We run machining and grinding cells, and our own fitters repair the equipment. We need a floor-mounted six-axis industrial arm to load machines and carry grinding and cutting tools.

1. Payload: 70 kg at the tool flange, with its centre up to 150 mm ahead of the flange and 100 mm off the flange's axis.
2. Reach: 2150 mm from the vertical base axis to the wrist centre.
3. Movement: at least 290 degrees of turn on the base. The three main axes must reach 110 degrees/s or more, and the three wrist axes 250 degrees/s or more.
4. Repeatability: ±0.1 mm or better at the flange.
5. Our tools fit a flange to ISO 9409-1-80-6-M8.
6. The base, with its plug connected, must fit on 750 x 550 mm of floor. The arm may weigh 600 kg at most, because our hoist has to place it.
7. It runs from a separate 400 V three-phase control cabinet. Disconnecting it must not mean opening the arm.
8. Coolant splashes and grinding dust are normal here: IP54.
9. If power fails, the loaded arm must hold its pose. Position references must survive weeks switched off, and routine service too.
10. If the control fails, each main axis must be stopped mechanically at the end of its travel. On the base axis, a crash should cost us a cheap part and not a main structure.
11. Routine wearing parts must be replaceable with hand tools while the arm stays bolted down.
12. We plan for 300 arms a year. This is a middle-priced product: purchase cost matters, but so do our repair bills over its life.

---

**What the load asks of each joint**

The payload weighs 70 × 9.81 = 687 N. Its centre lies at most 345 mm ahead of the wrist centre if I keep the flange 195 mm out, and 100 mm off axis, so the lever is √(345² + 100²) = 359 mm. That is 247 N m on J5, plus about 10 for the wrist. J4 sees the same when J5 is bent square. J6 sees 687 × 0.10 = 69 N m.

For reach I set J2 170 mm ahead of J1, make the upper arm 950 mm, and put the wrist centre 1010 mm along and 205 mm across from J3. That gives 170 + 950 + √(1010² + 205²) = 2151 mm. At full stretch I estimate about 3350 N m on J2 and 1380 on J3, to be confirmed when the links are weighed.

A counterweight for J2 is tempting. At a 0.5 m lever it would weigh 3350 / (9.81 × 0.5) = 680 kg, more than the whole arm may. I therefore use a plain serial arm and a strong J2 drive. Weight far out is what hurts: one kilogram at 1.5 m costs J2 15 N m. Base, turret and upper arm are ductile iron. Elbow, forearm and wrist are aluminium A356.

**Drives**

The rated torques, with the motor speed at full joint speed, are:

- J1: 3 kW through 84/22 spur gears and a 35:1 cycloidal reducer. 1500 N m, 130 degrees/s at 2895 rpm.
- J2: 5.5 kW and 139:1. 3700 N m, 129 degrees/s at 2989 rpm.
- J3: 3 kW and 145:1. 1600 N m, 124 degrees/s at 2997 rpm.
- J4: 1 kW, 66/24 gears and 43:1. 300 N m, 290 degrees/s at 5715 rpm.
- J5: 1 kW, a 40/32 belt stage and a 100:1 strain wave unit. 280 N m, 285 degrees/s at 5938 rpm.
- J6: 0.75 kW, a 1:1 belt, mitre gears and 80:1. 140 N m, 350 degrees/s at 4667 rpm.

J1 carries no weight, only inertia. The payload at 2.5 m is 70 × 2.5² = 440 kg m². With the arm I estimate 750, so the 3900 N m peak gives about 5 rad/s². J5 is the tight one: its 430 N m peak leaves about 170 to accelerate 70 × 0.359² = 9 kg m², or 19 rad/s². The controller therefore scales acceleration to the load.

The main bearings are inside the reducers, and a ball bearing in the fork's far cheek shares J5's load. J4's crossed rollers carry the whole forearm: the payload alone gives 687 N × 1.06 m = 730 N m of tilt, and I estimate 1050 with the forearm and 2800 with J1 and J3 at their peaks, against 3300 allowed. J2's carrier is held to the arm by twelve M16 bolts on a 165 mm circle. To pass 9000 N m by friction each needs 9000 / (12 × 0.0825 × 0.15) = 61 kN, which suits class 12.9.

**A hollow base and a one-sided arm**

A J1 motor on its own axis would save two gears, but then the harness would have to wrap round the outside through 330 degrees. I put the motor beside the axis and run the leads up a tube with a 60 mm bore. J4 is hollow for the same reason. On J2 and J3 the harness can pass outside the joint, so their motors sit on axis and need no extra gears.

The upper arm hangs on one side of the shoulder, which leaves the other side open for motor and reducer. The price is twist: about 170 kg beyond the elbow, 190 mm to the side of the beam, gives some 320 N m. Between the open pockets at its hubs the beam is therefore a closed, cored box and not an open channel.

A J5 motor on its own axis would reach more than 200 mm from the forearm's middle. With both wrist motors inside the forearm and belts to the wrist, the covers end at 108 mm. The motors sit on slotted plates, which tension the belts.

**Making it at 300 a year**

Sand casting suits the large links: patterns pay off at this volume, die-casting tools would not, and the scooped turret would take many welded plates. The castings carry 3 mm on machined faces. The A356 is used as cast, with a yield of about 85 MPa, so its joints are made for that: hardened washers under the J3 and J4 case screws, 25 mm of thread for the forearm's root screws, and steel inserts for the J5 case screws.

Tubes, shafts and rings are turned. Plates, collars and gaskets are laser cut. The spur gears are hobbed last in 42CrMo4 bought at 300 HB, so no later heat treatment distorts them. Motors, reducers, belts, mitre gears, bearings, lip seals and O-rings are bought.

**Leads, sealing and overruns**

Ten leads run in a 25 mm bore sleeve from base to elbow and fill 332 / 625 = 53% of it. Between J1's two harness collars there is 0.9 m of lead for 165 degrees, or 183 degrees per metre. J4 has 0.95 m for 200 degrees, or 211. Leads made for 360 suit both. One lever-locked connector on the rear box serves the arm.

The side covers, floor cover and battery hatch get 1 mm sheet gaskets. The connector plate, on its rough cast wall, and the elbow cover get 3 mm foam, held at 2 mm by spacer rings. O-rings and lip seals close the grease spaces.

At the end of J1's travel a 28 mm soft steel pin under the turret meets a buffered block. J1's peak torque puts 3900 / 0.2 = 19.5 kN on it, and it folds at about 22 kN. Polyurethane buffers on the upper arm are meant to stop J2 and J3.

**Assembly and service**

The J1 reducer goes into the turret, and the turret onto the base, screwed from below. The upper arm follows with both its reducers, then the elbow. The forearm and wrist are built and wired on the bench and joined at a plug in the elbow. The base end of the harness comes out backwards with its connector plate. Belts lie behind the side covers, and the encoder batteries behind a hatch.

**Check against the brief**

1. Payload: not shown yet. Calculated static torque puts J2 at 3350 of 3700 N m and J5 at about 257 of 280, each less than a tenth under. The link weights are still estimates, so the links must be weighed and both sums redone.
2. Reach: met, 2151 mm.
3. Movement: turn met, 330 degrees on the base. By motor speed and gearing, the slowest main axis does 124 degrees/s and the slowest wrist axis 285. Lifting the full load at full stretch and top speed asks 3350 × 2.25 = 7.5 kW of J2's 5.5 kW motor, and J4 and J5 can each be asked for 1.3 kW of their 1 kW. That is above their continuous ratings, so the motors' short-time torque and heating must be worked out for those cases, which are then to be tested.
4. Repeatability: to be tested. J1's 0.12 mm of tooth play alone is 0.12 / 105 / 35 × 2346 = 0.08 mm across at the flange.
5. Flange: met, with six M8 on an 80 mm circle, a 100 h8 rim, a 50 H7 recess and an 8 mm pin hole.
6. Floor and mass: floor met, 638 x 464 mm with the plug. Mass is 540 kg of the allowed 600 by estimate, to be confirmed on the scales. Two M16 threads in the turret take eyes for lifting the folded arm.
7. Supply: met, 400 V and one outside connector.
8. IP54: to be tested.
9. Holding: met by calculation. J2's brake holds 50 × 139 = 6950 N m, J3's 2610, J4's 473, J5's 500 and J6's 256. The battery board has places for two cells. Its circuit, not drawn here, feeds the encoders from each through its own diode, so that one can be changed while the other works. Storage time is to be tested. With a wrist belt off, that joint's zero would be lost, because the encoder sits on the motor, and a loaded wrist could drop. Beside each driven pulley there is therefore a steel lock: before the belt comes off, the fitter slides its tooth into a groove of the pulley and clamps it with two M5 screws. On J5 the tooth takes 257 / 100 / 0.031 = 83 N. It has 0.7 mm of play, against half a belt pitch of 2.5, and the brake holds the motor's pulley, so the zero stays too. After a change of motor, gauge holes let the fitter set it again.
10. Overruns: stops are fitted on all three main axes, but J1's misses the need. It is too weak if its motor keeps pushing: at 2.27 rad/s the arm carries 750 × 2.27² / 2 = 1930 J, and the pin's 22 kN is only 2.5 kN more than the motor's 19.5, so stopping would take 1930 / 2500 = 0.77 m. Before release, pin and block must be resized to absorb that, and the motor's push, within their own travel; turret and base must bear the force, and the pin must still draw out past the neck. The model still has the weak pin and block. The stops of J2 and J3 aren't shown to hold either: peak torque alone puts 9000 / 0.2 = 45 kN and 3400 / 0.147 = 23 kN on a 25 mm buffer. Buffers, lugs and the faces they meet must be calculated for that and the crash energy. The full-speed crash is to be tested.
11. Service: met for belts, batteries, grease and buffers. The stop pin draws out downward, only about 1 mm clear of the base's cast neck, so its replacement is to be tested, and so is a change of harness.
12. Price: not costed. Purchase cost at 300 a year and repair bills over the arm's life both have to be reckoned.

The weak spots are known. The J1 reducer's screws are reached only from under the base, so its replacement means lifting the arm. As-cast aluminium leaves modest strength: I estimate 61 MPa in the forearm at peak drive, against a yield of 85. Fatigue is the harder limit, at about 60 MPa even for aged sand castings, so the forearm needs thicker walls or a lower peak torque unless its load cycle proves milder. The spur gears, which have no hardened case, are estimated at 660 MPa on their flanks at peak, against 760. Both need an endurance test.

design.py (build123d, millimetres) builds the pieces and their assembly, and ends with product, the parts list, where each made piece names the folder of its shop programs. Its other words: bodies: what moves as one, the first standing still; joins: how the copies of a body hold; joints: a tree, each at 0 in the pose drawn; couples: gears, screws, belts and cables; cables: drawn only; order: each copy with the way it comes from, and how far; show: about six seconds of the product at work; stands: false if it is held, hung or bolted down; mounted: what a wall, door or bench holds; yearly: how many are made in a year; spec: the ratings, loads, sizes and flows of such a product; drives: what moves each axis; tools: tool points with their payload; unit: two parts of one bought reducer or screw. Part 1 of 5:

FILE: design.py
"""Six-axis industrial arm: 70 kg payload, 2150 mm reach."""

import math
from collections import namedtuple
from functools import cache

from build123d import *


# ---------------------------------------------------------------- axes and pose
SHOULDER_X, SHOULDER_Z = 170, 635
ARM_LENGTH, ELBOW_OFFSET, WRIST_X, FLANGE_X = 950, 205, 1010, 195
LEAN, RISE = 14, 10.6

STOCK = 3  # left on a casting where it is machined
FIT = 0.04  # off a spigot
SEAT = 0.014  # on a bearing's journal
LEAD, SEAL_RAMP = 0.5, 20  # chamfer of turned edges; degrees of a lip seal's lead-in
BREAK = 0.3  # off the milled and drilled edges that a hand meets
GASKET, GASKET_GAP = 1, 0.8  # rubber, between machined or sheet faces
FOAM, FOAM_GAP, SPACER = 3, 2, {4: (4.3, 6), 6: (6.4, 9)}  # on faces as cast; spacer rings set the gap
HARNESS_D = 30  # the sleeve; its bore is 25

# ---------------------------------------------------------------- bought units
Motor = namedtuple("Motor", "frame length flange pcd screw spigot shaft reach key key_length end_screw")
BIG_MOTOR = Motor(176, 248, 20, 200, 12, 114.3, 35, 79, 10, 50, 12)  # 180 frame
MID_MOTOR = Motor(130, 212, 14, 145, 8, 110, 24, 55, 8, 36, 8)  # 130 frame
SMALL_MOTOR = Motor(80, 142, 8, 90, 5, 70, 19, 35, 6, 22, 6)  # 80 frame
SHORT_MOTOR = SMALL_MOTOR._replace(length=130)
SHAFT_STEP, END_GAP = 5, 1  # a motor shaft's shoulder, from the flange; a hub stands this far over its shaft's end
FIN_PITCH = 9  # on a motor's end cap
PLUGS, PLUG_OVER = [(19, 32), (15, 28)], 8  # diameter and length of the 80 frame's power and encoder plugs; how far they go over their sockets
PLAY = 0.05  # between the parts of a bought unit

# Along z from the input face to the output face.
Reducer = namedtuple("Reducer", "length body flange flange_from flange_to carrier core case_pcd case_screw case_holes bolt_pcd bolt bolts bolt_length face_ring grease_r race")  # race: of the main bearing; diameter, from, to
J1_REDUCER = Reducer(122, 260, 310, 8, 33, 215, 110, 286, 10, 16, 170, 12, 16, 0, 148, 67, (225, 41, 81))  # its carrier is tapped
J2_REDUCER = Reducer(112, 250, 300, 52, 82, 210, 56, 276, 12, 16, 165, 16, 12, 110, 190, 50, (220, 37, 75))
J3_REDUCER = Reducer(88, 182, 222, 44, 64, 150, 42, 204, 8, 16, 112, 12, 12, 90, 133, 32, (160, 29, 59))
J4_REDUCER = Reducer(72, 140, 180, 10, 66, 130, 58, 156, 8, 12, 104, 8, 12, 55, 118, 39, (150, 44, 62))  # its crossed rollers carry the forearm: 1050 Nm at rest, 2800 with J1 and J3 at their peaks
J1_RATIO, J2_RATIO, J3_RATIO, J4_RATIO, J5_RATIO, J6_RATIO = 35, 139, 145, 43, 100, 80
GREASE_WAY = 8  # through each carrier: grease goes in on one side of a reducer and out on the other
WAVE_FLANGE, WAVE_THICK, WAVE_BODY, WAVE_NOSE, WAVE_OUTPUT, WAVE_LENGTH = 141, 20, 116, 34, 96, 38  # strain wave unit, size 32
WAVE_SPIGOT, WAVE_PCD, WAVE_OUTPUT_PCD, WAVE_SUNK, STUB_D, STUB_LENGTH = 100, 128, 80, 5, 19, 15
CORD, CORD_GROOVE, SPIGOT_GROOVE = 2, (3.4, 1.5), (2.7, 1.5)  # O-rings; width and depth of their grooves in a face and round a spigot
Dowel = namedtuple("Dowel", "d length sunk")
DIAMOND_LAND, DIAMOND_PLAY = 0.2, 0.01  # of a diamond pin's head, as shares of its diameter: the width of its two lands, and the play across them; an 8 mm hole may lie 0.16 off along the radius
DIAMOND_GRIP = 0.02  # r6 on its shank, in an H7 hole
REDUCER_DOWEL, WAVE_DOWEL, WAVE_DOWEL_AT = Dowel(8, 20, 11), Dowel(6, 14, 8), (38, 15)  # a diamond pin clocks each case and each output; radius and angle
GAUGE_D, GAUGE_DEPTH = 4, 6  # a zeroing gauge finds a reamed hole on each side of a joint

# The spur stages ahead of the two hollow reducers, and the sleeves that their wheels sit on
Gears = namedtuple("Gears", "module pinion wheel width hub pilot bore pcd screw sleeve")
J1_GEARS, J4_GEARS = Gears(2.5, 22, 84, 22, 44, 80, 74, 95, 6, 15), Gears(1.5, 24, 66, 16, 30, 42, 38, 50, 4, 13)
J1_CENTRES, J4_CENTRES = (g.module * (g.pinion + g.wheel) / 2 for g in (J1_GEARS, J4_GEARS))
BACKLASH, HOB_STOCK = 0.06, 0.3  # off each tooth; left on it for the finishing cut

# ---------------------------------------------------------------- base
PLATE_X, PLATE_Y, PLATE_TOP, PLATE_CORNER, FOOT = 240, 225, 33, 35, 4
WAIST_Y, WAIST_X, FOOT_X, FOOT_Y = 216, 112, 135, 140
DATUM_X, DATUM_WIDTH, DATUM_Y, DATUM_PITCH = 52, 64, 232, 24
ANCHOR_NEAR, ANCHOR_FAR, ANCHOR_D, DOWEL_AT = 159, 198, 18, 179
FLARE = [(215, PLATE_TOP), (208, 50), (199, 83), (191, 123), (186, 171), (183.6, 232)]  # radius, height
NECK_R, NECK_TOP, COLLAR_R, BASE_TOP = 182.2, 308, 171, 325
BOX_X, BOX_Y, BOX_TOP, BOX_WALL = -288, 100, 241, 14
DECK_LOW, DECK_TOP, WELL_FLOOR, WELL_R = 187, 217, 214, 158
FLOOR_D, FLOOR_PCD, FLOOR_OPENING, FLOOR_SEAT = 410, 396, 378, 10  # the cover under the cable room
PLATE_EDGE, FLARE_BLEND, BOX_BLEND = 3, 20, 15
STOP_X, STOP_PIN_D, STOP_PIN_LENGTH = 200, 28, 64
PIN_SUNK, PIN_PLAY, PIN_MOUTH, PIN_GROOVE = 72, 0.15, 2, (53, 9, 3)  # in the turret's nose; the socket's chamfer; the groove's height over the turret's foot, width and depth
BLOCK_X, BLOCK_SIZE, BLOCK_PITCH, BLOCK_NOSE = -251, (50, 96, 44), 60, (40, 30)
PANEL_Z, PANEL_SIZE, PANEL_OPENING, PANEL_THICK, SHEET, CONNECTOR_Y = 126, (190, 220), (152, 176), 4, 3, -48
CONNECTOR_CUTOUT, CONNECTOR_PITCH = (35, 82), (32, 103)  # size 16B housing
HATCH_Y, HATCH_SIZE, HATCH_OPENING, HATCH_PITCH = 27, (94, 138), (68, 108), (84, 126)  # over the batteries
BOARD_SIZE, BOARD_PITCH, BOARD_THICK, BOARD_PLUG, STANDOFF = (62, 100), (54, 92), 1.6, (0, 38), 12
CELL_HOLDERS = [(-26, -26), (-26, -5)]  # their plus pins
CASE_DEPTH, CASE_WALL, CASE_DRAFT, LEAD_EXIT, LEAD_HOLE, BATTERY_LEAD = 44, 2.4, 1.5, (0, -34), 8, 4  # the case round the battery board
RISERS = [(0, -11, HARNESS_D), (-15, 13, 11), (-5, 22, 6), (14, 13, 13), (5, 23, 6), (-22, -3, 4)]  # the sleeve, the leads of J1 and J2 and the turret's earth in the tube: x, y, diameter
WRIST_LEADS = [(5, -5, 6), (5, 5, 5), (-5, 5, 6), (-5, -5, 5), (-0.5, -11, 4)]  # those of J5 and J6 and the forearm's earth in the J4 tube: y, z, diameter
SLEEVE_LEADS = [(-5, 5.5, 9), (-9.3, -1.5, 6), (8.5, -2.5, 6), (1.5, 9, 5), (7, 6, 4), (5, -8, 6), (-1, -9, 5), (-3.5, -3.5, 6), (2, 1, 5), (10, 2.5, 4)]  # those of J3 and J4, the elbow's earth and the wrist's five in the sleeve
SLEEVE_CONTACTS, SLEEVE_TAIL = [(3, 8), (9, 15), (9, -22), (0, -4), (1, -15), (13, -15), (14, -4), (10, 3), (6, -7), (0, -23)], 12  # where they meet the connector; the sleeve ends this far behind the base's collar
CLAMP_THICK, CLAMP_OVER, SLIT = 10, 1, 0.5  # slit rubber discs round the leads
COLLAR_WALL, COLLAR_FOOT, COLLAR_PITCH, COLLAR_EARS, COLLAR_SLIT = 8, 70, 28, (20, 52), 2  # the harness collars on both sides of J1
BASE_COLLAR_AT, POST_FLATS, POST_LENGTH = (-34, 121), 10, 150  # y and height of the base's collar, which stands on two posts on the connector plate
TURRET_COLLAR_Z, TURRET_COLLAR_ANGLE, J1_TUBE_TOP = 394, 66, 387
Tube = namedtuple("Tube", "d bore spigot flange thick pcd screw lead_in")
J1_TUBE, J4_TUBE = Tube(70, 60, 74, 102, 6, 90, 5, 4), Tube(35, 29, 39, 64, 5, 54, 4, 3)

# ---------------------------------------------------------------- turret
TURRET_FOOT, TURRET_FLOOR, GEAR_CASE_R, CHAMBER_R, CHAMBER_TOP = 327, 391, 166, 126, 377
TURRET_ROWS = [(324, -178, 178, 178), (365, -184, 196, 183), (405, -188, 234, 186), (445, -184, 269, 188), (495, -166, 305, 190),
               (550, -136, 330, 190), (600, -100, 337, 190), (650, -57, 330, 190), (705, -5, 305, 190), (765, 62, 250, 190)]  # height, back, front, half width
NEAR_SCOOP = [(-190, 326), (-165, 343), (-140, 360), (-105, 388), (-80, 420), (-66, 452), (-59, 490)]  # y, height
FAR_SCOOP = [(195, 350), (150, 385), (105, 425), (68, 468), (45, 525)]
STRUT = [(-143, TURRET_FLOOR), (-155, 420), (-156, 452), (-142, 496), (-112, 550), (-56, 622), (20, 700)]  # its inner face: x, height
WEB_WINDOW = [(-42, TURRET_FLOOR - 1), (-72, 440), (-70, 486), (-45, 525), (20, 600), (80, 520), (80, TURRET_FLOOR - 1)]
GUSSET_X, GUSSET_STEP = -68, 4  # ahead of this the web thins to a gusset
RING_R, RING_NEAR, RING_FAR, RING_WALL = 174, -62, 48, 20
SADDLE = [(82, 479), (72, 480), (53, 455), (86, 432), (86, 372), (138, 372), (171, 410), (192, 411), (192, 450)]  # the J2 stop: x, height
SADDLE_Y, SADDLE_DIP = -110, (135, 455)
# It is lifted with J2 30 degrees forward and J3 70 down: its centre of mass then lies 150 under the line of the two M16 eyes, and the front one carries 455 kg.
LIFT_BOSSES = [(307, 28, 771, 85), (-156, 17, 575, 70)]  # x, radius, top, height
NOSE_PLAN, NOSE_ROUND, NOSE_BLEND = [(150, 90), (180, 45), (224, 20)], 21, 50  # round the stop pin: x, half width
J1_MOTOR_ANGLE, J1_MOTOR_Z = 97, 405
REST_Y = -174  # the flat on which the turret lies while it is milled
J2_OUTPUT_Y, J3_OUTPUT_Y = -88, -80

# ---------------------------------------------------------------- upper arm: z runs from J2 to J3
ARM_SIDES = [(60, 133), (126, 116), (202, 97), (279, 83), (358, 73), (437, 66), (518, 62), (600, 60), (684, 61), (771, 67), (834, 77), (895, 91)]  # z, half width
ARM_FACE = [(-150, -174), (0, -197), (126, -215), (279, -235), (437, -244), (600, -244), (771, -228), (901, -204), (965, -188), (1060, -154)]  # z, y
ARM_BACK, ARM_WALL, ARM_DRAFT, SKIRT_Y = -135, 11, 3.5, -64
SHOULDER_HUB, SHOULDER_FLANGE, SHOULDER_FLANGE_Y = 142, 170, -95
ELBOW_HUB, ELBOW_FLANGE, ELBOW_FLANGE_Y = 99, 120, -88
SHOULDER_POCKET = [(0, -124), (88, -88), (124, 0), (110, 84), (83, 135), (48, 172), (0, 190)]  # x, z from the hub
ELBOW_POCKET = [(0, 86), (60, 61), (83, 0), (74, -56), (57, -110), (33, -150), (0, -168)]
FLUTE = [(120, 96, 9), (243, 64, 9), (416, 42, 8), (585, 31, 6), (660, 30, 3), (715, 26, -2)]  # z, half width, depth
ARM_PADS, ARM_PAD_Y, ARM_PAD_PITCH = (248, 714), -250, 28
Lug = namedtuple("Lug", "top root stops")  # y of its top, half width of its root on the beam, and the joint's angles at which its two buffers land
SHOULDER_LUG, ELBOW_LUG, LUG_HEIGHT = Lug(-84, 72, (145, -97)), Lug(-82, 57, (76, -155)), 28
RIB_DIP, RIB_DOME = 15, 7  # the ribs in the pockets slope down to a domed boss
CLAMP_X, CLAMP_Z, CLAMP_PITCH = 6, (146, 838), 56
SADDLE_Z, SADDLE_PITCH, SADDLE_FOOT, SADDLE_BITE = (245, 745), 48, 6, 1  # the harness is clamped inside the beam
BUFFER_D, BUFFER_HEIGHT, BUFFER_SEAT = 25, 12, 29

# ---------------------------------------------------------------- elbow: x runs along the forearm
DRUM_R, DRUM_NEAR, DRUM_FAR, DRUM_WALL = 128, -60, 40, 20
BARREL_R, BARREL_FRONT, BARREL_FLAT, BARREL_WALL = 98, 268, -86, 9
NECK_ROWS = [(-45, 112, 96, 46), (-10, 124, 108, 56), (27, 141, 126, 66), (75, 172, 151, 76), (108, 207, 167, 81), (135, 238, 178, 83), (165, 250, 190, 83), (200, 252, 200, 80)]  # z, front, near edge, far side
NECK_BLEND = 40
SIDE_FROM, SIDE_TO = 92, 194  # between these heights the near side leans out from the drum to the barrel, clear of the arm's lug
BAY_SIDE = [(-61, -90), (-73, 3), (-73, 90)]  # y, z from J4: the inside of that wall, which lets the J4 screws and their washers by
BACK_Z, BACK_ANGLE = 196, 45  # the sloping back crosses x = 0 at this height
PORT_X, PORT_Z, PORT_Y, PORT_R, PORT_WALL = 185, 215, -103, 37, 7
PORT_SEAL, PORT_SEAL_Y, PORT_SLEEVE = (75.5, 10), -81, (-15, 1)  # deep in the port, round the sleeve
CLIP_BORE, CLIP_WALL, CLIP_WIDTH, CLIP_REACH, CLIP_TAB = HARNESS_D - 1, 2, 16, 24, 3  # P-clips for the sleeve and the wrist plug
SLEEVE_CLIP_Y, SLEEVE_END_Y, PLUG_CLIP_AT, WRIST_PLUG_LENGTH = -63, -54, (15, 0, 130), 70
TOP_LUGS, TOP_LUG_Z, TOP_LUG_Y = (160, 240), 308, 56
ELBOW_PAD_R, ELBOW_PAD_ANGLE = 180, 21
J3_GAUGE_ANGLE, J3_GAUGE_Y = 180, -48  # at the back of the drum, clear of wedge and buffers
WEDGE_R, WEDGE_ANGLES, WEDGE_Y = (132, 166), (15, 52), -109
HUMP_Y, HUMP_HALF, BULKHEAD, BULKHEAD_THICK, J4_INPUT_X = 134, 64, 192, 12, 240
HAUNCH, HAUNCH_X, HAUNCH_LENGTH, HAUNCH_RISE = [(70, 106), (126, 140), (70, 140)], -90, 280, 0.1  # y, z of the haunch under the hump
HEEL_Z, HEEL_BLEND = 72, 8  # the neck's heel, where it leaves the far face of the drum
J4_BOSS_X, J4_BOSS_R, SPOT_DEPTH = 154, 11.5, 2  # the J4 screws bear on bosses that a tool can reach
BACK_BOSS = (13, 15)  # diameter and length of the bosses under the cover's screws

# ---------------------------------------------------------------- forearm and wrist
ROOT_R, ROOT_FROM, ROOT_SEAM, ROOT_TO, ROOT_PCD = 96, 270, 317, 327, 166
COVER_X, BEAM_HALF, JOINT_Y, RIM_Y, CROWN_Y, EDGE_R = 560, 74, 78, 100, 108, 8
CROWN_TOP, CROWN_FOOT, CHEEK_R, CHEEK_BLEND = 41, 54, 84, 130
GAP_NEAR, GAP_FAR, CROTCH, SWEEP = -46, 66, 88, 126
FORK_PLAY = 5  # between fork and wrist, whose faces may each stray 1.5 as cast
BAY_FROM, BAY_TO, BAY_HALF, LEDGE_Y, LEDGE_HALF = 576, 860, 56, 57, 42
PASSAGE_FROM, PASSAGE_TO, PASSAGE_HALF, FOREARM_SADDLE_X = 530, 840, 64.5, 564
J5_MOTOR_X, J6_MOTOR_X, J5_SEAT_Y = 630, 800, -56  # the plugs lie between the two motors
MOTOR_PLATE, PLATE_SLOTS = (100, 108, 6), (72, 96)
# A lock beside each driven pulley, drawn back. J5's tooth takes 83 N, which asks 280 N of friction at a screw; 4 kN of clamping gives 600.
LOCK_X, LOCK_PITCH, LOCK_SPACER, LOCK_THICK, LOCK_TRAVEL = 895, 30, 8, 6, 12.5
LOCK_OUTLINE = [(-36, -11), (56, -11), (76, -4), (76, -1.3), (80, -1.3), (80, 1.3), (76, 1.3), (76, 4), (56, 11), (-36, 11)]
HUB_R, NOSE_R, NOSE_SEAM, NOSE_X = 67, 71, 132, 139
NOSE_ROWS = [(45, 50), (72, 56), (90, 65), (108, 70.5)]  # x, radius
TOOL_D, TOOL_PCD, TOOL_RECESS = 100, 80, 50  # ISO 9409-1-80-6-M8: 100 h8 and 50 H7
PULLEY_TEETH, J5_TEETH, BELT_PITCH, BELT_WIDTH, PULLEY_WIDTH, PULLEY_Y = 32, 40, 5, 12, 14, 99  # HTD 5M
MITRE_MODULE, MITRE_TEETH, MITRE_BORE, MITRE_FRONT, MITRE_BACK = 2, 20, 14, 15, 38
MITRE_SHIM = (MITRE_BORE, 26, 1)  # behind each gear; it is picked from 0.5 to 1.4 in steps of 0.05, for 0.08 of backlash and a centred bearing pattern
PRELOAD, PRELOAD_GAP, PRELOAD_BITE, LIP = (34, 41.6, 0.45, 4), 2, 0.3, 3  # wave spring: inside, outside, strip and waves; its room, how far it is drawn into the lip, and that lip
TRUNNION_D, TRUNNION_Y, CARTRIDGE_D, CARTRIDGE_X, CARTRIDGE_PCD = 62, 65, 54, 100, 76
CROSS_END, NOSE_END = 77, 104  # outer faces of the mitre shafts' second bearings
FORK_BEARING, SHAFT_BEARING = (100, 125, 13), (20, 42, 12)  # 61820 and 6004
RING_SHOULDER, CLIP_D, CLIP_THICK, CLIP_GROOVE = 26.8, 44.5, 1.75, 1.85  # what bears on a 6004's inner ring; DIN 472 circlip
PITCH_LINE, PULLEY_HUB, PULLEY_RECESS, RIM_D, RIM_THICK, RIM_PCD, BELT_THICK = 0.57, 30, 26, 58, 1.5, 39, 1.5
GROOVE_R, GROOVE_DEPTH, GROOVE_TIP = 1.65, 2.2, 0.5  # root radius, depth and tip radius of an HTD 5M pulley
MITRE_SEAL, MITRE_SEAL_BACK, MITRE_RING_BACK = (25, 42, 7), 25, 12  # lip seals, from the ends of the shafts; O-rings, from the housings' flanges
COUPLING_D, COUPLING_HUB, COUPLING_JAW = 38, 12, 40  # degrees of a jaw

# ---------------------------------------------------------------- holes, seats and faces
PITCH = {3: 0.5, 4: 0.7, 5: 0.8, 6: 1, 8: 1.25, 10: 1.5, 12: 1.75, 16: 2}
TAP_DRILL = {3: 2.5, 4: 3.3, 5: 4.2, 6: 5, 8: 6.8, 10: 8.5, 12: 10.2, 16: 14}
CLEARANCE = {3: 3.4, 4: 4.5, 5: 5.5, 6: 6.6, 8: 9, 10: 11, 12: 13.5, 16: 17.5}
HEAD = {3: 5.5, 4: 7, 5: 8.5, 6: 10, 8: 13, 10: 16, 12: 18, 16: 24}
COUNTERBORE = {4: 8, 5: 9.5, 6: 11, 8: 15, 10: 18, 12: 20, 16: 26}
KEY = {5: (5, 3, 2.3), 6: (6, 3.5, 2.8), 8: (7, 4, 3.3), 10: (8, 5, 3.3)}  # DIN 6885, by width: height, depth in the shaft and in the hub
GLAND = {20: (24, 26, 18, 6), 32: (36, 38, 20, 9)}  # by thread: across flats, cap, height, cable
END_WASHER = {5: (5.5, 18, 2), 6: (6.6, 22, 2), 8: (9, 28, 3)}  # DIN 440
J3_WASHER, J4_WASHER = (8.4, 21, 4), (8.4, 19, 3)  # hardened, under the heads that bear on cast aluminium
POST_SEAL = (6.7, 11, 1)  # bonded seal M6
INSERT_D, INSERT_LENGTH = 8, 10  # solid steel thread insert for M5

LOW, HIGH = (Align.CENTER, Align.CENTER, Align.MIN), (Align.CENTER, Align.CENTER, Align.MAX)
WAYS = {"+X": ((0, 1, 0), (1, 0, 0)), "-X": ((0, 1, 0), (-1, 0, 0)), "+Y": ((1, 0, 0), (0, 1, 0)), "-Y": ((1, 0, 0), (0, -1, 0)),
        "+Z": ((1, 0, 0), (0, 0, 1)), "-Z": ((1, 0, 0), (0, 0, -1))}

Holes = namedtuple("Holes", "face spots d depth thread thread_depth sink sink_depth kind above point", defaults=(0, 0, 0, 0, "blind", 1, 0))
Bore = namedtuple("Bore", "face d depth cored lead above", defaults=(1, 0.5))  # cored: what is open before it is cut
Round = namedtuple("Round", "face d inner above", defaults=(0, STOCK + 1))  # a faced ring or disc
Flat = namedtuple("Flat", "face spots length width above corner", defaults=(STOCK + 1, 10))  # faced pads


def face(way, x=0, y=0, z=0):
    """A face through that point, which looks that way."""
    return Plane((x, y, z), *WAYS[way])


def polar(r, angle):
    return r * math.cos(math.radians(angle)), r * math.sin(math.radians(angle))


def rim_face(on, r, angle, z=0):
    """A face on the rim of something that is round about the normal of `on`."""
    x, y = polar(1, angle)
    return Plane(on.from_local_coords((r * x, r * y, z)), on.z_dir, on.x_dir * x + on.y_dir * y)


def circle_of(count, pcd, start=0, skip=()):
    return [polar(pcd / 2, start + 360 * k / count) for k in range(count) if k not in skip]


def corners(x, y):
    return [(x, y), (-x, y), (-x, -y), (x, -y)]


def pair(pitch, along_y=False):
    return [(0, s * pitch / 2) if along_y else (s * pitch / 2, 0) for s in (-1, 1)]


def motor_screws(motor):
    return circle_of(4, motor.pcd, 45)


def bolt_circle(reducer):
    return circle_of(reducer.bolts, reducer.bolt_pcd, 180 / reducer.bolts)


def case_circle(reducer, skip=()):
    return circle_of(reducer.case_holes, reducer.case_pcd, 180 / reducer.case_holes, skip)


def tube_screws(tube):
    return circle_of(4, tube.pcd, 45)


def tapped(on, spots, size, depth, through=False):
    return Holes(on, spots, TAP_DRILL[size], depth if through else depth + 2 * PITCH[size], size, depth, kind="through" if through else "blind")


def plugged_way(on, spots, size, depth):
    """Drilled through, and tapped for a plug."""
    return tapped(on, spots, size, 1.5 * size)._replace(depth=depth, kind="through")


def earth_point(on):
    return tapped(on, [(0, 0)], 6, 10)


def cleared(on, spots, size, depth, sunk=0):
    return Holes(on, spots, CLEARANCE[size], depth, sink=COUNTERBORE[size] if sunk else 0, sink_depth=sunk, kind="through")


def drilled(on, spots, d, depth):
    return Holes(on, spots, d, depth, kind="through")


def reamed(on, spots, d, depth, pointed=False):
    return Holes(on, spots, d, depth, kind="reamed", point=0.3 * d * pointed)


def dowel_hole(on, spot, pin=REDUCER_DOWEL):
    return reamed(on, [spot], pin.d, pin.sunk, pointed=True)


def case_dowel(on, reducer):
    return dowel_hole(on, (-reducer.case_pcd / 2, 0))


def carrier_dowel(on, reducer):
    return dowel_hole(on, (-reducer.bolt_pcd / 2, 0))


def gauge_hole(on):
    return reamed(on, [(0, 0)], GAUGE_D, GAUGE_DEPTH, pointed=True)


def gauge_pad(on, pitch):
    """The gauge is pinned in the middle, and screwed on."""
    return gauge_hole(on), tapped(on, pair(pitch), 4, GAUGE_DEPTH)


def cutter(f):
    """What a face, seat or hole takes away, at its own origin."""
    if isinstance(f, Flat):
        return Solid.extrude(rounded(Plane.XY, f.length, f.width, f.corner).face(), (0, 0, f.above))
    if isinstance(f, Round):
        return Cylinder(f.d / 2, f.above, align=LOW, mode=Mode.PRIVATE)
    if isinstance(f, Bore):
        wall = [(f.d / 2, -f.depth), *([(f.d / 2, -f.lead), (f.d / 2 + f.lead, 0)] if f.lead else []), (f.d / 2 + f.lead, f.above)]
    else:
        steps = [(f.thread, f.depth)] if f.thread_depth == f.depth else [(f.d, f.depth), *(s for s in ((f.thread, f.thread_depth), (f.sink, f.sink_depth)) if s[0])]
        wall = [p for (d, low), (_, high) in zip(steps, [*steps[1:], (0, -f.above)]) for p in ((d / 2, -low), (d / 2, -high))]
    return Solid.revolve(Face(Wire.make_polygon([(r, 0, z) for r, z in [(0, wall[0][1] - getattr(f, "point", 0)), *wall, (0, wall[-1][1])]])), 360, Axis.Z)


def machine(*features):
    """Cuts faces, seats and holes out of the piece that is being built."""
    for f in features:
        tool = cutter(f)
        add([tool.moved(f.face.location * Pos(*spot)) for spot in getattr(f, "spots", [(0, 0)])], clean=False, mode=Mode.SUBTRACT)


def outline(on, points, radius=0):
    """A sketch of straight sides, with its corners rounded."""
    with BuildSketch(on) as sketch:
        with BuildLine():
            Polyline(*points, close=True)
        make_face()
        if radius:
            fillet(sketch.vertices(), radius)
    return sketch.sketch


def rounded(on, length, width, radius, at=(0, 0)):
    with BuildSketch(on) as sketch:
        with Locations(at):
            RectangleRounded(length, width, radius)
    return sketch.sketch


def pad(on, length, width, height, radius=3, draft=4):
    """A cast pad: `on` is its top, and it widens toward its foot."""
    grow = height * math.tan(math.radians(draft))
    loft([rounded(on.offset(-height), length + 2 * grow, width + 2 * grow, radius + grow), rounded(on, length, width, radius)])


def spun(on, profile, mode=Mode.ADD):
    """Revolves (radius, height) points about the normal of `on`."""
    section = Plane(on.origin, on.x_dir, -on.y_dir)
    revolve(outline(section, profile), Axis(on.origin, on.z_dir), mode=mode)


def at(rows, x, column=1):
    """A table's value between its rows."""
    a, b = next(((a, b) for a, b in zip(rows, rows[1:]) if x <= b[0]), rows[-2:])
    return a[column] + (b[column] - a[column]) * (x - a[0]) / (b[0] - a[0])


# ================================================================ base
J1_OUTPUT_Z = TURRET_FOOT + J1_REDUCER.flange_from - J1_REDUCER.length
J1_BOLTS = bolt_circle(J1_REDUCER)
ANCHORS = corners(ANCHOR_NEAR, ANCHOR_FAR) + corners(ANCHOR_FAR, ANCHOR_NEAR)
PANEL_SCREWS = corners(86, 100) + [(86, 0), (-86, 0)]
PANEL_FACE = face("-X", BOX_X, 0, PANEL_Z)
EARTH_PAD, BASE_ZERO_PAD = face("-Y", -245, -BOX_Y - 4, 94), face("+X", 188, 0, 235)

FLOOR_SCREWS, BASE_EARTH = circle_of(8, FLOOR_PCD, 22.5), face("-Z", -99, 0, DECK_LOW)
COLLAR_SCREWS = [(x, -COLLAR_FOOT) for x, _ in pair(COLLAR_PITCH)]
J1_OUTLET_FACE = face("+Y", y=185, z=DECK_LOW + 15)  # the old grease leaves J1 through the deck
J1_OUTLET = tapped(J1_OUTLET_FACE, [(0, 0)], 12, 18)._replace(depth=J1_OUTLET_FACE.origin.Y - J1_REDUCER.grease_r + 5, point=3)
J1_CARRIER_DOWEL = carrier_dowel(face("+Z", z=J1_OUTPUT_Z), J1_REDUCER)

BASE_CLAMPING = plugged_way(face("+Z", z=WELL_FLOOR), circle_of(8, 250, 22.5), 10, WELL_FLOOR - DECK_LOW + 1)
BASE_BELOW = [
    Flat(face("-Z"), corners(190, 185), 130, 110),
    Round(face("-Z", z=DECK_LOW), 212, 60),
    Bore(face("-Z"), FLOOR_D + 2, FLOOR_SEAT, FLOOR_OPENING, 0),
    Bore(face("-Z", z=DECK_LOW), J1_TUBE.spigot + 2 * CORD_GROOVE[0], CORD_GROOVE[1], 64, 0),
    cleared(face("-Z", z=DECK_LOW), J1_BOLTS, J1_REDUCER.bolt, DECK_TOP - DECK_LOW + STOCK),
    tapped(face("-Z", z=DECK_LOW), tube_screws(J1_TUBE), J1_TUBE.screw, 9),
    earth_point(BASE_EARTH),
    tapped(face("-Z", z=FLOOR_SEAT), FLOOR_SCREWS, 4, 8),
    drilled(face("-Z"), ANCHORS, ANCHOR_D, PLATE_TOP + 1),
    reamed(face("-Z"), [(DOWEL_AT, DOWEL_AT), (-DOWEL_AT, -DOWEL_AT)], 12, PLATE_TOP + 1),
]
BASE_ABOVE = [
    Round(face("+Z", z=BASE_TOP), 2 * COLLAR_R + 10, 2 * WELL_R - 6),
    Round(face("+Z", z=DECK_TOP), 232, 60),
    Bore(face("+Z", z=DECK_TOP), J1_REDUCER.carrier, DECK_TOP - J1_OUTPUT_Z, 66),
    Bore(face("+Z", z=J1_OUTPUT_Z), J1_TUBE.spigot, J1_OUTPUT_Z - DECK_LOW, 64, 0),
    Flat(face("+Z", z=BOX_TOP + 2), [(BLOCK_X, 0)], 64, 112),
    tapped(face("+Z", BLOCK_X, 0, BOX_TOP + 2), pair(BLOCK_PITCH, True), 16, 31, through=True),
    J1_CARRIER_DOWEL,
]
BASE_SIDES = [
    tapped(PANEL_FACE, PANEL_SCREWS, 6, 12),
    *(tapped(face(way, x, y, 18), pair(DATUM_PITCH), 10, 15) for way, y in (("-Y", -DATUM_Y), ("+Y", DATUM_Y)) for x in (-DATUM_X, DATUM_X)),
    tapped(EARTH_PAD, pair(22), 5, 8),
    *gauge_pad(BASE_ZERO_PAD, 14),
    J1_OUTLET,
    Holes(face("+Z", z=J1_OUTPUT_Z), [(0, J1_REDUCER.grease_r)], GREASE_WAY, J1_OUTPUT_Z - J1_OUTLET_FACE.origin.Z),
    drilled(face("+Y", y=FLARE[-1][0] + 1, z=WELL_FLOOR + 4.5), [(0, 0)], 8, 34),  # drains the well
]


@cache
def base_body():
    half = [(PLATE_X, PLATE_Y), (FOOT_X, PLATE_Y), (WAIST_X, WAIST_Y), (-WAIST_X, WAIST_Y), (-FOOT_X, PLATE_Y), (-PLATE_X, PLATE_Y)]
    with BuildPart() as body:
        with BuildSketch(Plane.XZ) as section:
            with BuildLine():
                Spline(*FLARE)
                Polyline(FLARE[-1], (NECK_R, NECK_TOP), (COLLAR_R + 0.4, NECK_TOP), (COLLAR_R, BASE_TOP + STOCK), (0, BASE_TOP + STOCK), (0, FOOT), (2 * PLATE_X, FOOT), (2 * PLATE_X, PLATE_TOP), FLARE[0])
            make_face()
            fillet(section.vertices().sort_by_distance((*FLARE[0], 0))[0], FLARE_BLEND)
        revolve(axis=Axis.Z)
        # The neck flows into the floor plate, with its waist and datum pads
        with BuildSketch(Plane.XY.offset(FOOT)) as plan:
            Polygon(*half, *((-x, -y) for x, y in half), align=None)
            fillet([v for v in plan.vertices() if abs(v.X) == PLATE_X], PLATE_CORNER)
            fillet([v for v in plan.vertices() if abs(v.X) in (FOOT_X, WAIST_X)], 30)
            with Locations((-DATUM_X, 0), (DATUM_X, 0)):
                RectangleRounded(DATUM_WIDTH, 2 * DATUM_Y, 6.5)
            fillet([v for v in plan.vertices() if abs(v.Y) == WAIST_Y and abs(v.X) <= DATUM_X + DATUM_WIDTH / 2], 6)
        extrude(amount=BASE_TOP, taper=1, mode=Mode.INTERSECT)
        sides = [f for f in body.faces() if 0 < f.normal_at().Z < 0.1 and f.center().Z < PLATE_TOP]
        fillet([e for f in sides for e in f.edges() if e.bounding_box().min.Z > PLATE_TOP - 1], PLATE_EDGE)
        # Rear box, blended into neck and plate
        for z, width in ((FOOT, 3), (BOX_TOP, -1.2)):
            with BuildSketch(Plane.XY.offset(z)) as plan:
                y = BOX_Y + width
                with BuildLine():
                    Polyline((-130, y + 22), (-205, y), (BOX_X, y), (BOX_X, -y), (-205, -y), (-130, -y - 22), close=True)
                make_face()
                fillet(plan.vertices().group_by(Axis.X)[1], 120)
                fillet(plan.vertices().group_by(Axis.X)[0], 4)
        loft()
        fillet([e for e in body.edges(Select.NEW) if abs(e.center().Y) > BOX_Y], BOX_BLEND)
        pad(face("+Z", BLOCK_X, 0, BOX_TOP + 2 + STOCK), BLOCK_SIZE[0] + 4, BLOCK_SIZE[1] + 4, 8)
        # Four feet
        with BuildSketch(Plane.XY.offset(FOOT)):
            RectangleRounded(2 * PLATE_X, 2 * PLATE_Y, PLATE_CORNER)
            Rectangle(2 * FOOT_X, 3 * PLATE_Y, mode=Mode.SUBTRACT)
            Rectangle(3 * PLATE_X, 2 * FOOT_Y, mode=Mode.SUBTRACT)
        extrude(amount=-FOOT - STOCK, taper=3)
        pad(EARTH_PAD, 40, 25, 6)
        pad(BASE_ZERO_PAD, 28, 16, 8)
        spun(face("-Y", -243, -BOX_Y + 2, 133), [(0, 0), (12, 0), (11, 5), (9, 5), (8.5, 3.5), (0, 3.5)])
    return body.part


@cache
def base_room():
    """The well of the reducer, the cable room under the deck, and the box."""
    with BuildPart() as room:
        spun(Plane.XY, [(0, -6), (190, -6), (186, 33), (176, 83), (167, 140), (164, DECK_LOW - 10), (154, DECK_LOW), (106, DECK_LOW), (102, DECK_LOW - STOCK),
                        (32, DECK_LOW - STOCK), (32, DECK_TOP + STOCK), (112, DECK_TOP + STOCK), (116, WELL_FLOOR), (WELL_R - 6, WELL_FLOOR),
                        (WELL_R, WELL_FLOOR + 6), (WELL_R, BASE_TOP + 10), (0, BASE_TOP + 10)])
        extrude(rounded(PANEL_FACE.offset(8), *PANEL_OPENING, 12), -70)
        with BuildPart():
            extrude(rounded(face("-X", BOX_X + 18, 0, PANEL_Z - 8), 2 * (BOX_Y - BOX_WALL), 190, 12), -160)
            spun(Plane.XY, [(0, DECK_LOW - 1), (172, DECK_LOW - 1), (184, DECK_LOW + 11), (184, BOX_TOP), (0, BOX_TOP)], Mode.SUBTRACT)
    return room.part


def make_base():
    with BuildPart() as base:
        add(base_body())
        add(base_room(), mode=Mode.SUBTRACT)
        machine(BASE_CLAMPING, *BASE_BELOW, *BASE_ABOVE, *BASE_SIDES)
    return base.part


# ================================================================ turret
J1_MOTOR_AT = polar(J1_CENTRES, J1_MOTOR_ANGLE)
J1_CASE_SCREWS = circle_of(J1_REDUCER.case_holes, J1_REDUCER.case_pcd, J1_MOTOR_ANGLE, skip=(0,))
J2_CASE_SCREWS = case_circle(J2_REDUCER)
J2_SEAT_Y = J2_OUTPUT_Y + J2_REDUCER.length - J2_REDUCER.flange_from
RING_FRONT, RING_REAR = face("-Y", SHOULDER_X, RING_NEAR, SHOULDER_Z), face("+Y", SHOULDER_X, RING_FAR, SHOULDER_Z)
J1_MOTOR_FACE = face("+Z", *J1_MOTOR_AT, J1_MOTOR_Z)
SADDLE_PAD, TURRET_ZERO_PAD = face("-Y", 117, SADDLE_Y - 5, 410), face("+X", NOSE_PLAN[-1][0] + 5, 0, 336)
J2_CASE_SUNK, SEAL_DEPTH = 14, 8
TURRET_EARTH = Plane((-108, 95, TURRET_FLOOR - 2.15), (1, 0, 0), (0, 5, 202))  # on the drafted floor
GREASE_WAYS = [(-60, -80), (-12, -100), (36, -88)]
J2_CASE_HOLES = cleared(RING_REAR, J2_CASE_SCREWS, J2_REDUCER.case_screw, RING_FAR - J2_SEAT_Y + 1, J2_CASE_SUNK)._replace(above=16)
TURRET_PLUGS = tapped(face("+Z", z=TURRET_FLOOR), GREASE_WAYS, 10, TURRET_FLOOR - CHAMBER_TOP + 1, through=True)
J2_OUTLET = tapped(RING_REAR, [(0, -106)], 10, RING_WALL + 1, through=True)  # for grease, above the motor
J1_CASE_DOWEL = dowel_hole(face("-Z", z=TURRET_FOOT), polar(-J1_REDUCER.case_pcd / 2, -J1_MOTOR_ANGLE - 180 / J1_REDUCER.case_holes))
J2_CASE_DOWEL = case_dowel(face("-Y", SHOULDER_X, J2_SEAT_Y, SHOULDER_Z), J2_REDUCER)
TURRET_COLLAR = face("+Z", z=TURRET_COLLAR_Z).rotated((0, 0, TURRET_COLLAR_ANGLE))
PIN_SOCKET = Bore(face("-Z", STOP_X, 0, TURRET_FOOT), STOP_PIN_D, PIN_SUNK + 1, 0, PIN_MOUTH)
PIN_FLANK = 29.5  # from the pin's axis to the nose's far flank
PIN_SCREW_HOLE = tapped(rim_face(face("+Z", STOP_X, 0, TURRET_FOOT + PIN_GROOVE[0]), PIN_FLANK, 60), [(0, 0)], 8, 17, through=True)
TURRET_BELOW = [
    Round(face("-Z", z=TURRET_FOOT), 462, 2 * CHAMBER_R - 6),
    Bore(face("-Z", z=TURRET_FOOT), J1_REDUCER.body, J1_REDUCER.flange_from + 1, 2 * CHAMBER_R),
    Bore(face("-Z", z=CHAMBER_TOP), J1_TUBE.d + 15, SEAL_DEPTH, J1_TUBE.bore - 2),
    Bore(face("-Z", z=CHAMBER_TOP + SEAL_DEPTH), J1_TUBE.d + 6, J1_TUBE_TOP + 1 - CHAMBER_TOP - SEAL_DEPTH, J1_TUBE.bore - 2, 0),
    tapped(face("-Z", z=TURRET_FOOT), [(x, -y) for x, y in J1_CASE_SCREWS], J1_REDUCER.case_screw, 23),
    PIN_SOCKET,
    J1_CASE_DOWEL,
]
TURRET_ABOVE = [
    Flat(J1_MOTOR_FACE, [(0, 5)], 152, 142, 7, 8),
    Bore(J1_MOTOR_FACE, MID_MOTOR.spigot, 8, 62),
    Bore(J1_MOTOR_FACE.offset(-8), 72, J1_MOTOR_Z - 8 - TURRET_FOOT - 7, 62, 0),
    tapped(J1_MOTOR_FACE, motor_screws(MID_MOTOR), MID_MOTOR.screw, 19),
]
TURRET_NEAR = [
    Round(RING_FRONT, 2 * RING_R + 2, J2_REDUCER.flange - 12),
    Bore(RING_FRONT, J2_REDUCER.flange + 2, J2_SEAT_Y - RING_NEAR, J2_REDUCER.body - 8),
    Bore(face("-Y", SHOULDER_X, J2_SEAT_Y, SHOULDER_Z), J2_REDUCER.body, RING_FAR - RING_WALL - 1 - J2_SEAT_Y, J2_REDUCER.body - 8),  # down to the floor
]
TURRET_FAR = [
    Round(RING_REAR, 248, 100),
    Bore(RING_REAR, BIG_MOTOR.spigot, RING_WALL + 1, 106),
    tapped(RING_REAR, motor_screws(BIG_MOTOR), BIG_MOTOR.screw, RING_WALL + 1, through=True),
]
TURRET_SIDES = [
    *gauge_pad(SADDLE_PAD, 14),
    *gauge_pad(TURRET_ZERO_PAD, 12),
    tapped(TURRET_COLLAR, COLLAR_SCREWS, 6, 12),
    PIN_SCREW_HOLE,
    J2_OUTLET,
    earth_point(TURRET_EARTH),
    *(tapped(face("+Z", x, 0, top), [(0, 0)], 16, 30) for x, _, top, _ in LIFT_BOSSES),  # for DIN 580 eyes
]


def window(y, grow, reach):
    """The opening under the strut, across the turret at y."""
    edge = [(x - grow, z - grow * (k == 0)) for k, (x, z) in enumerate(STRUT)]
    with BuildSketch(Plane.XZ.offset(-y)) as sketch:
        with BuildLine():
            Spline(*edge)
            Polyline(edge[-1], (reach + grow, edge[-1][1]), (reach + grow, edge[0][1]), edge[0])
        make_face()
        fillet(sketch.vertices().group_by(Axis.Y)[0], 10)
    return sketch.sketch

@cache
def turret_body():
    with BuildPart() as body:
        for z, back, front, half in TURRET_ROWS:
            with BuildSketch(Plane(((back + front) / 2, 0, z), (0, 1, 0), (0, 0, 1))):
                Ellipse(half, (front - back) / 2 + 0.01)
        loft()
        # Scoops: for the upper arm on the near side, for the motors on the far side
        for curve, length in ((NEAR_SCOOP, 800), (FAR_SCOOP, 800), ([(-y, z) for y, z in NEAR_SCOOP], 320)):
            side = math.copysign(260, curve[0][0])
            with BuildSketch(Plane.YZ.offset(-400)):
                with BuildLine():
                    Spline(*curve)
                    Polyline(curve[-1], (curve[-1][0], 850), (side, 850), (side, curve[0][1]), curve[0])
                make_face()
            extrude(amount=length, dir=(1, 0, 0), mode=Mode.SUBTRACT)
        extrude(rounded(face("-Y", y=REST_Y, z=TURRET_FOOT), 200, 100, 5), 20, mode=Mode.SUBTRACT)
        # Gear case
        with BuildSketch(Plane.XY.offset(TURRET_FOOT - STOCK)) as plan:
            Circle(GEAR_CASE_R)
            with Locations(Pos(*polar(153, -64)) * Rot(Z=-64)):
                Rectangle(40, 200, align=(Align.MIN, Align.CENTER), mode=Mode.SUBTRACT)
        extrude(amount=TURRET_FLOOR - TURRET_FOOT + STOCK + 1)
        # The strut is a flange on a web
        loft([window(-6, 0, 88), window(-200, 5, 88)], mode=Mode.SUBTRACT)
        loft([window(8, 0, 175), window(210, 5, 175)], mode=Mode.SUBTRACT)
        extrude(outline(Plane.XZ, WEB_WINDOW, 6), 12, both=True, mode=Mode.SUBTRACT)
        extrude(rounded(face("-Y", GUSSET_X + 20, GUSSET_STEP - 6, TURRET_FLOOR + 31), 40, 60, 3), 10, mode=Mode.SUBTRACT)
        # Shoulder ring
        near, far = -RING_NEAR + STOCK, -RING_FAR + 1
        spun(face("-Y", SHOULDER_X, 0, SHOULDER_Z), [(0, far - 1 - STOCK), (118, far - 1 - STOCK), (121, far), (RING_R - 4, far), (RING_R - 0.2, far + 4), (RING_R + 0.8, 0),
                                                      (RING_R - 0.4, near - 5), (RING_R - 4, near), (0, near)])
        with BuildSketch(Plane.XZ.offset(-SADDLE_Y)):
            with BuildLine():
                Polyline(*SADDLE)
                ThreePointArc(SADDLE[-1], SADDLE_DIP, SADDLE[0])
            make_face()
        extrude(amount=-SADDLE_Y - 45, dir=(0, 1, 0))
        pad(SADDLE_PAD, 28, 18, 6)
        for x, r, top, high in LIFT_BOSSES:
            spun(face("+Z", x, 0, top), [(0, 0), (r - 3, 0), (r, -3), (r + 2, -high), (4, -high - 25), (0, -high - 25)])
        extrude(outline(Plane.XY.offset(TURRET_COLLAR_Z), [(38, 0), (46, -58), (86, -58), (86, 0)], 4), 10, dir=(0, 0, -1))  # the harness collar's seat
        spun(face("+Z", z=TURRET_COLLAR_Z - FOAM_GAP), [(0, 0), (42, 0), (45, -6), (0, -6)])  # and its gasket's
        # Nose for the stop pin, and seat of the J1 motor
        with BuildSketch(Plane.XY.offset(TURRET_FOOT - STOCK)) as plan:
            Polygon(*((x, -y) for x, y in NOSE_PLAN), *NOSE_PLAN[::-1], align=None)
            fillet(plan.vertices().group_by(Axis.X)[-1], NOSE_ROUND)
            fillet(plan.vertices().group_by(Axis.X)[1], NOSE_BLEND)
        extrude(amount=78)
        pad(TURRET_ZERO_PAD, 24, 18, 10)
        loft([rounded(face("+Y", J1_MOTOR_AT[0], y, J1_MOTOR_Z - 20), 140 + 2 * grow, 46 + 2 * grow, 6) for y, grow in ((66, 2.6), (202, 0))])
    return body.part


@cache
def turret_room():
    """The J1 gear chamber, the throat and the J2 reducer's pocket."""
    with BuildPart() as room:
        spun(Plane.XY, [(0, TURRET_FOOT - 12), (CHAMBER_R, TURRET_FOOT - 12), (CHAMBER_R, CHAMBER_TOP - 4), (CHAMBER_R - 4, CHAMBER_TOP), (J1_TUBE.bore / 2, CHAMBER_TOP),
                        (J1_TUBE.bore / 2, TURRET_FLOOR + 6), (0, TURRET_FLOOR + 6)])
        with Locations((*J1_MOTOR_AT, TURRET_FOOT + 7)):
            Cylinder(32, J1_MOTOR_Z - TURRET_FOOT + 8, align=LOW)
        with BuildPart():  # the throat under the ring
            for z, back, front, half in TURRET_ROWS[1:6]:
                with BuildSketch(Plane(((back + front) / 2, 0, z), (0, 1, 0), (0, 0, 1))):
                    Ellipse(half - 26, (front - back) / 2 - 32)
            loft()
            extrude(outline(Plane.YZ.offset(110), [(-78, 378), (200, 378), (200, 530), (-34, 530), (-42, 455)], 8), 200, dir=(1, 0, 0), mode=Mode.INTERSECT)
            spun(face("+Y", SHOULDER_X, -100, SHOULDER_Z), [(0, 0), (RING_R - 8, 0), (RING_R - 8, 320), (0, 320)], Mode.SUBTRACT)
            spun(Plane.XY, [(0, 370), (GEAR_CASE_R - 12, 370), (GEAR_CASE_R - 24, TURRET_FLOOR - 1), (0, TURRET_FLOOR - 1)], Mode.SUBTRACT)
            spun(PIN_SOCKET.face, [(0, 0), (28, 0), (28, -PIN_SUNK - 4), (20, -PIN_SUNK - 12), (0, -PIN_SUNK - 12)], Mode.SUBTRACT)
        floor, r = RING_NEAR - RING_FAR + RING_WALL, J2_REDUCER.body / 2 - STOCK
        spun(RING_FRONT, [(0, 12), (J2_REDUCER.flange / 2 - 2, 12), (J2_REDUCER.flange / 2 - 2, -26), (r + 20, -31), (r, -31), (r, floor + 5), (r - 5, floor), (54, floor), (54, floor - 35), (0, floor - 35)])
    return room.part


def make_turret():
    with BuildPart() as turret:
        add(turret_body())
        add(turret_room(), mode=Mode.SUBTRACT)
        machine(*TURRET_BELOW, *TURRET_ABOVE, *TURRET_NEAR, *TURRET_FAR, J2_CASE_HOLES, J2_CASE_DOWEL, TURRET_PLUGS, *TURRET_SIDES)
    return turret.part


# ================================================================ upper arm
def buffer_seat(link, inner, outer, side, lug):
    """It stands square to a stop's face, which runs from `inner` to `outer` on the other link."""
    along = Vector(outer[0] - inner[0], 0, outer[1] - inner[1]).normalized()
    middle = Vector(inner[0], lug.top - LUG_HEIGHT / 2, inner[1]) + along * BUFFER_SEAT / 2
    return Plane(link * Plane(middle, along, along.cross(Vector(0, side, 0))).offset(-BUFFER_HEIGHT).location)


J2_BOLTS, J3_BOLTS = bolt_circle(J2_REDUCER), bolt_circle(J3_REDUCER)
LEDGE = ARM_BACK - ARM_WALL
HUBS = [(0, J2_REDUCER, J2_OUTPUT_Y, J2_BOLTS), (ARM_LENGTH, J3_REDUCER, J3_OUTPUT_Y, J3_BOLTS)]
BUFFER_FACES = [
    *(buffer_seat(Rot(Y=-angle) * Pos(-SHOULDER_X, 0, -SHOULDER_Z), *ends, side, SHOULDER_LUG) for angle, ends, side in zip(SHOULDER_LUG.stops, (SADDLE[:-3:-1], SADDLE[1:3]), (-1, 1))),
    *(buffer_seat(Pos(Z=ARM_LENGTH) * Rot(Y=angle), *(polar(r, edge) for r in WEDGE_R), side, ELBOW_LUG) for angle, edge, side in zip(ELBOW_LUG.stops, WEDGE_ANGLES, (1, -1))),
]
CLAMP_FACES = [face("-Y", CLAMP_X, LEDGE - 8, z) for z in CLAMP_Z]
POCKET_FLOORS = [(0, 105, -134), (ARM_LENGTH, 68, -120)]  # z, radius, y

ARM_PLUGS = [plugged_way(face("-Y", 0, y, z + shift), pair(pitch), 8, SKIRT_Y - y - 14) for (z, r, y), shift, pitch in zip(POCKET_FLOORS, (-22, 16), (76, 54))]  # grease ways
ARM_INNER = [f for z, r, y, bolts in HUBS for f in (
    Round(face("+Y", 0, SKIRT_Y, z), r.body + 100, r.body - 10),
    Bore(face("+Y", 0, SKIRT_Y, z), r.body + 4, SKIRT_Y - y - 4, r.carrier - 12, 0),
    Bore(face("+Y", 0, y + 4, z), r.carrier, 4, r.bolt_pcd - 34),
    tapped(face("+Y", 0, y, z), bolts, r.bolt, 1.5 * r.bolt + 4))]
ARM_DOWELS = [carrier_dowel(face("+Y", 0, y, z), r) for z, r, y, _ in HUBS]
ARM_GAUGE_HOLES = [  # in line with those of the turret's pad and the elbow's drum when the arm is upright and the forearm square to it
    gauge_hole(face("-Y", *(Vector(SADDLE_PAD.origin.X - SHOULDER_X, 0, SADDLE_PAD.origin.Z - SHOULDER_Z).normalized() * (SHOULDER_FLANGE - 8) + (0, SHOULDER_FLANGE_Y - 0.6, 0)))),
    gauge_hole(rim_face(face("-Y", z=ARM_LENGTH), ELBOW_FLANGE + 0.3, J3_GAUGE_ANGLE, -(SKIRT_Y + ELBOW_FLANGE_Y) / 2)),
]
SADDLE_HOLES = cleared(face("+Y", y=ARM_BACK), [(x, -z) for z in SADDLE_Z for x, _ in pair(SADDLE_PITCH)], 5, ARM_WALL + 2)
ARM_SIDE_HOLES = [
    SADDLE_HOLES,
    *ARM_DOWELS,
    *ARM_GAUGE_HOLES,
    *(tapped(face("-Y", 0, ARM_PAD_Y, z), pair(ARM_PAD_PITCH), 8, 10) for z in ARM_PADS),
    *(tapped(on, [(0, 0)], 8, 14) for on in BUFFER_FACES),
    *(tapped(on, pair(CLAMP_PITCH), 6, 11) for on in CLAMP_FACES),
]


@cache
def arm_face():
    """The arc of the outer face, as a fine table of z and y."""
    curve = Edge.make_spline([Vector(z, y) for z, y in ARM_FACE])
    return [tuple(curve @ (k / 200))[:2] for k in range(201)]


def arm_rim(inset, under=None, level=None):
    """The arm's outline, either on a level y or so far under the outer face."""
    side = [*((x, z, polar(1, a)) for a in range(-90, 1, 15) for x, z in [polar(SHOULDER_HUB, a)]), *((half, z, (1, 0)) for z, half in ARM_SIDES),
            *((x, ARM_LENGTH + z, polar(1, a)) for a in range(0, 91, 15) for x, z in [polar(ELBOW_HUB, a)])]
    steps = [0]
    for a, b in zip(side, side[1:]):
        steps.append(steps[-1] + math.dist(a[:2], b[:2]))
    points = []
    for x, z, (out_x, out_z) in side:
        y = level if under is None else at(arm_face(), z) + under
        grow = (y - ARM_BACK) * math.tan(math.radians(ARM_DRAFT)) - inset
        points.append((x + grow * out_x, y if under is None else at(arm_face(), z + grow * out_z) + under, z + grow * out_z))
    return Wire([Edge.make_spline([Vector(s * x, y, z) for x, y, z in points], [Vector(s, 0, 0), Vector(-s, 0, 0)], parameters=steps, scale=False) for s in (1, -1)])


def egg(points, y, z, grow):
    scale_x = 1 + grow / max(x for x, _ in points)
    half = [(x * scale_x, z + h + grow * h / math.hypot(x, h)) for x, h in points]
    with BuildSketch(Plane.XZ.offset(-y)) as sketch:
        with BuildLine():
            Spline(*half, *((-x, h) for x, h in half[-2:0:-1]), periodic=True)
        make_face()
    return sketch.sketch


@cache
def upper_arm_body():
    with BuildPart() as body:
        add(Solid.make_loft([arm_rim(0, level=-80), arm_rim(0, 6), arm_rim(1.4, 2), arm_rim(7, -1.5), arm_rim(9, level=-262)], ruled=True))
        with BuildSketch(Plane.YZ.offset(-200)):
            with BuildLine():
                Spline(*((y, z) for z, y in ARM_FACE))
                Polyline(ARM_FACE[-1][::-1], (-70, ARM_FACE[-1][0]), (-70, ARM_FACE[0][0]), ARM_FACE[0][::-1])
            make_face()
        extrude(amount=400, dir=(1, 0, 0), mode=Mode.INTERSECT)
        # The beam stands clear of the housings between the hubs
        with BuildSketch(Plane.XZ.offset(-ARM_BACK)):
            with Locations((0, ARM_LENGTH / 2)):
                Rectangle(400, ARM_LENGTH)
            Circle(SHOULDER_FLANGE - 6, mode=Mode.SUBTRACT)
            with Locations((0, ARM_LENGTH)):
                Circle(ELBOW_FLANGE - 6, mode=Mode.SUBTRACT)
        extrude(amount=-70, mode=Mode.SUBTRACT)
        for z, hub, r, y in ((0, SHOULDER_HUB, SHOULDER_FLANGE, SHOULDER_FLANGE_Y), (ARM_LENGTH, ELBOW_HUB, ELBOW_FLANGE, ELBOW_FLANGE_Y)):
            rim = y - SKIRT_Y - STOCK
            spun(face("-Y", 0, y, z), [(0, rim), (r + 0.5, rim), (r, -2), (r - 2, 0), (hub + 14, 1), (hub + 7, 6), (hub + 3, 16), (hub - 4, 34), (0, 34)])
        # The lugs of the buffers: sectors between their two seats
        for (z, *_), lug, seats in zip(HUBS, (SHOULDER_LUG, ELBOW_LUG), (BUFFER_FACES[:2], BUFFER_FACES[2:])):
            inner, outer = ([Vector(p.X, p.Z - z) for p in (on.origin + on.x_dir * out for on in seats)] for out in (-60, BUFFER_SEAT / 2))
            for width, depth in ((600, LUG_HEIGHT), (2 * lug.root, lug.top - ARM_BACK + 4)):
                with BuildSketch(face("-Y", 0, lug.top, z)):
                    with BuildLine():
                        Polyline(outer[0], inner[0], (0, 0), inner[1], outer[1])
                        ThreePointArc(outer[0], (outer[0] + outer[1]).normalized() * outer[0].length, outer[1])
                    make_face()
                    Rectangle(width, 600, mode=Mode.INTERSECT)
                extrude(amount=depth, dir=(0, -1, 0))
        for z, r, y, _ in HUBS:  # the carriers' seats, as cast
            wide, seat, relief = r.body / 2 - 1, r.carrier / 2 - STOCK, r.bolt_pcd / 2 - 15
            spun(face("+Y", 0, y, z), [(0, -3), (relief - 2, -3), (relief, STOCK), (seat - 1, STOCK), (seat, 4 + STOCK), (wide - 1, 4 + STOCK), (wide, 40), (0, 40)], Mode.SUBTRACT)
        # Flute down the outer face, and the two accessory pads
        for z, half, depth in FLUTE:
            r = (half**2 + max(depth, 3) ** 2) / (2 * max(depth, 3))
            with BuildSketch(Plane.XY.offset(z)):
                y = at(arm_face(), z) + depth
                with BuildLine():
                    sag = r - math.sqrt(r * r - (1.5 * half) ** 2)
                    ThreePointArc((-1.5 * half, y - sag), (0, y), (1.5 * half, y - sag))
                    Polyline((1.5 * half, y - sag), (1.5 * half, y - 45), (-1.5 * half, y - 45), (-1.5 * half, y - sag))
                make_face()
        loft(mode=Mode.SUBTRACT)
        for z in ARM_PADS:
            pad(face("-Y", 0, ARM_PAD_Y, z), 45, 25, 30, 4, 6)
    return body.part


@cache
def upper_arm_room():
    """The two ribbed pockets, and the cable way between them."""
    with BuildPart() as room:
        for points, z in ((SHOULDER_POCKET, 0), (ELBOW_POCKET, ARM_LENGTH)):
            loft([egg(points, LEDGE, z, -3), egg(points, -245, z, 2)])
        for z, r, floor in POCKET_FLOORS:
            spun(face("-Y", 0, floor, z), [(0, 0), (r - 4, 0), (r, 4), (r + 1, floor - LEDGE + 1), (0, floor - LEDGE + 1)])
        for z in (150, 240, 330, 420, 510, 600, 690, 770, 830):
            y = at(arm_face(), z) + ARM_WALL + (at(FLUTE, z, 2) if z < 690 else 4)
            with BuildSketch(Plane.XY.offset(z)):
                with Locations((0, (y + LEDGE - 1) / 2)):
                    RectangleRounded(2 * min(at(ARM_SIDES, z) - ARM_WALL - 5, 66 if z < 500 else 46), LEDGE - 1 - y, 14)
        loft()
        for z, first, reach, boss, top in ((0, -90, 88, 19, -172), (ARM_LENGTH, 90, 68, 16, -177)):
            with BuildSketch(Plane.XZ.offset(-top)) as ribs:
                with Locations((0, z)):
                    Circle(boss + 4)
                    with PolarLocations(reach, 3, first):
                        Circle(boss)
                        with Locations((-reach, 0)):
                            Rectangle(1.6 * reach, 13, align=(Align.MIN, Align.CENTER))
                        with Locations((0.4 * reach, 0)):
                            Circle(0.6 * boss)
            extrude(amount=-60, mode=Mode.SUBTRACT)
            with BuildSketch(Plane.XY.offset(z)):
                with BuildLine():
                    foot, crown = (boss + 3, top + RIB_DIP), (0, top + RIB_DIP - RIB_DOME)
                    TangentArc(crown, foot, tangent=(1, 0))
                    Polyline(foot, (reach - boss + 3, top), (reach - boss + 3, top - 1), (0, top - 1), crown)
                make_face()
            revolve(axis=Axis((0, 0, z), (0, 1, 0)))
        for on in CLAMP_FACES:
            extrude(rounded(on, CLAMP_PITCH + 18, 22, 5), -12, mode=Mode.SUBTRACT)
    return room.part


def make_upper_arm():
    with BuildPart() as arm:
        add(upper_arm_body())
        add(upper_arm_room(), mode=Mode.SUBTRACT)
        machine(*ARM_PLUGS, *ARM_INNER, *ARM_SIDE_HOLES)
    return arm.part


# ================================================================ elbow
J3_CASE_SCREWS = case_circle(J3_REDUCER)
J4_CASE_SCREWS = case_circle(J4_REDUCER, skip=(0, 5, 6, 11))
J3_SEAT_Y = J3_OUTPUT_Y + J3_REDUCER.length - J3_REDUCER.flange_from
J4_SEAT_X = J4_INPUT_X + J4_REDUCER.flange_from
DRUM_FRONT, DRUM_REAR = face("-Y", y=DRUM_NEAR), face("+Y", y=DRUM_FAR)
BARREL_FACE, BULKHEAD_FACE = face("+X", BARREL_FRONT, 0, ELBOW_OFFSET), face("-X", BULKHEAD, 0, ELBOW_OFFSET)
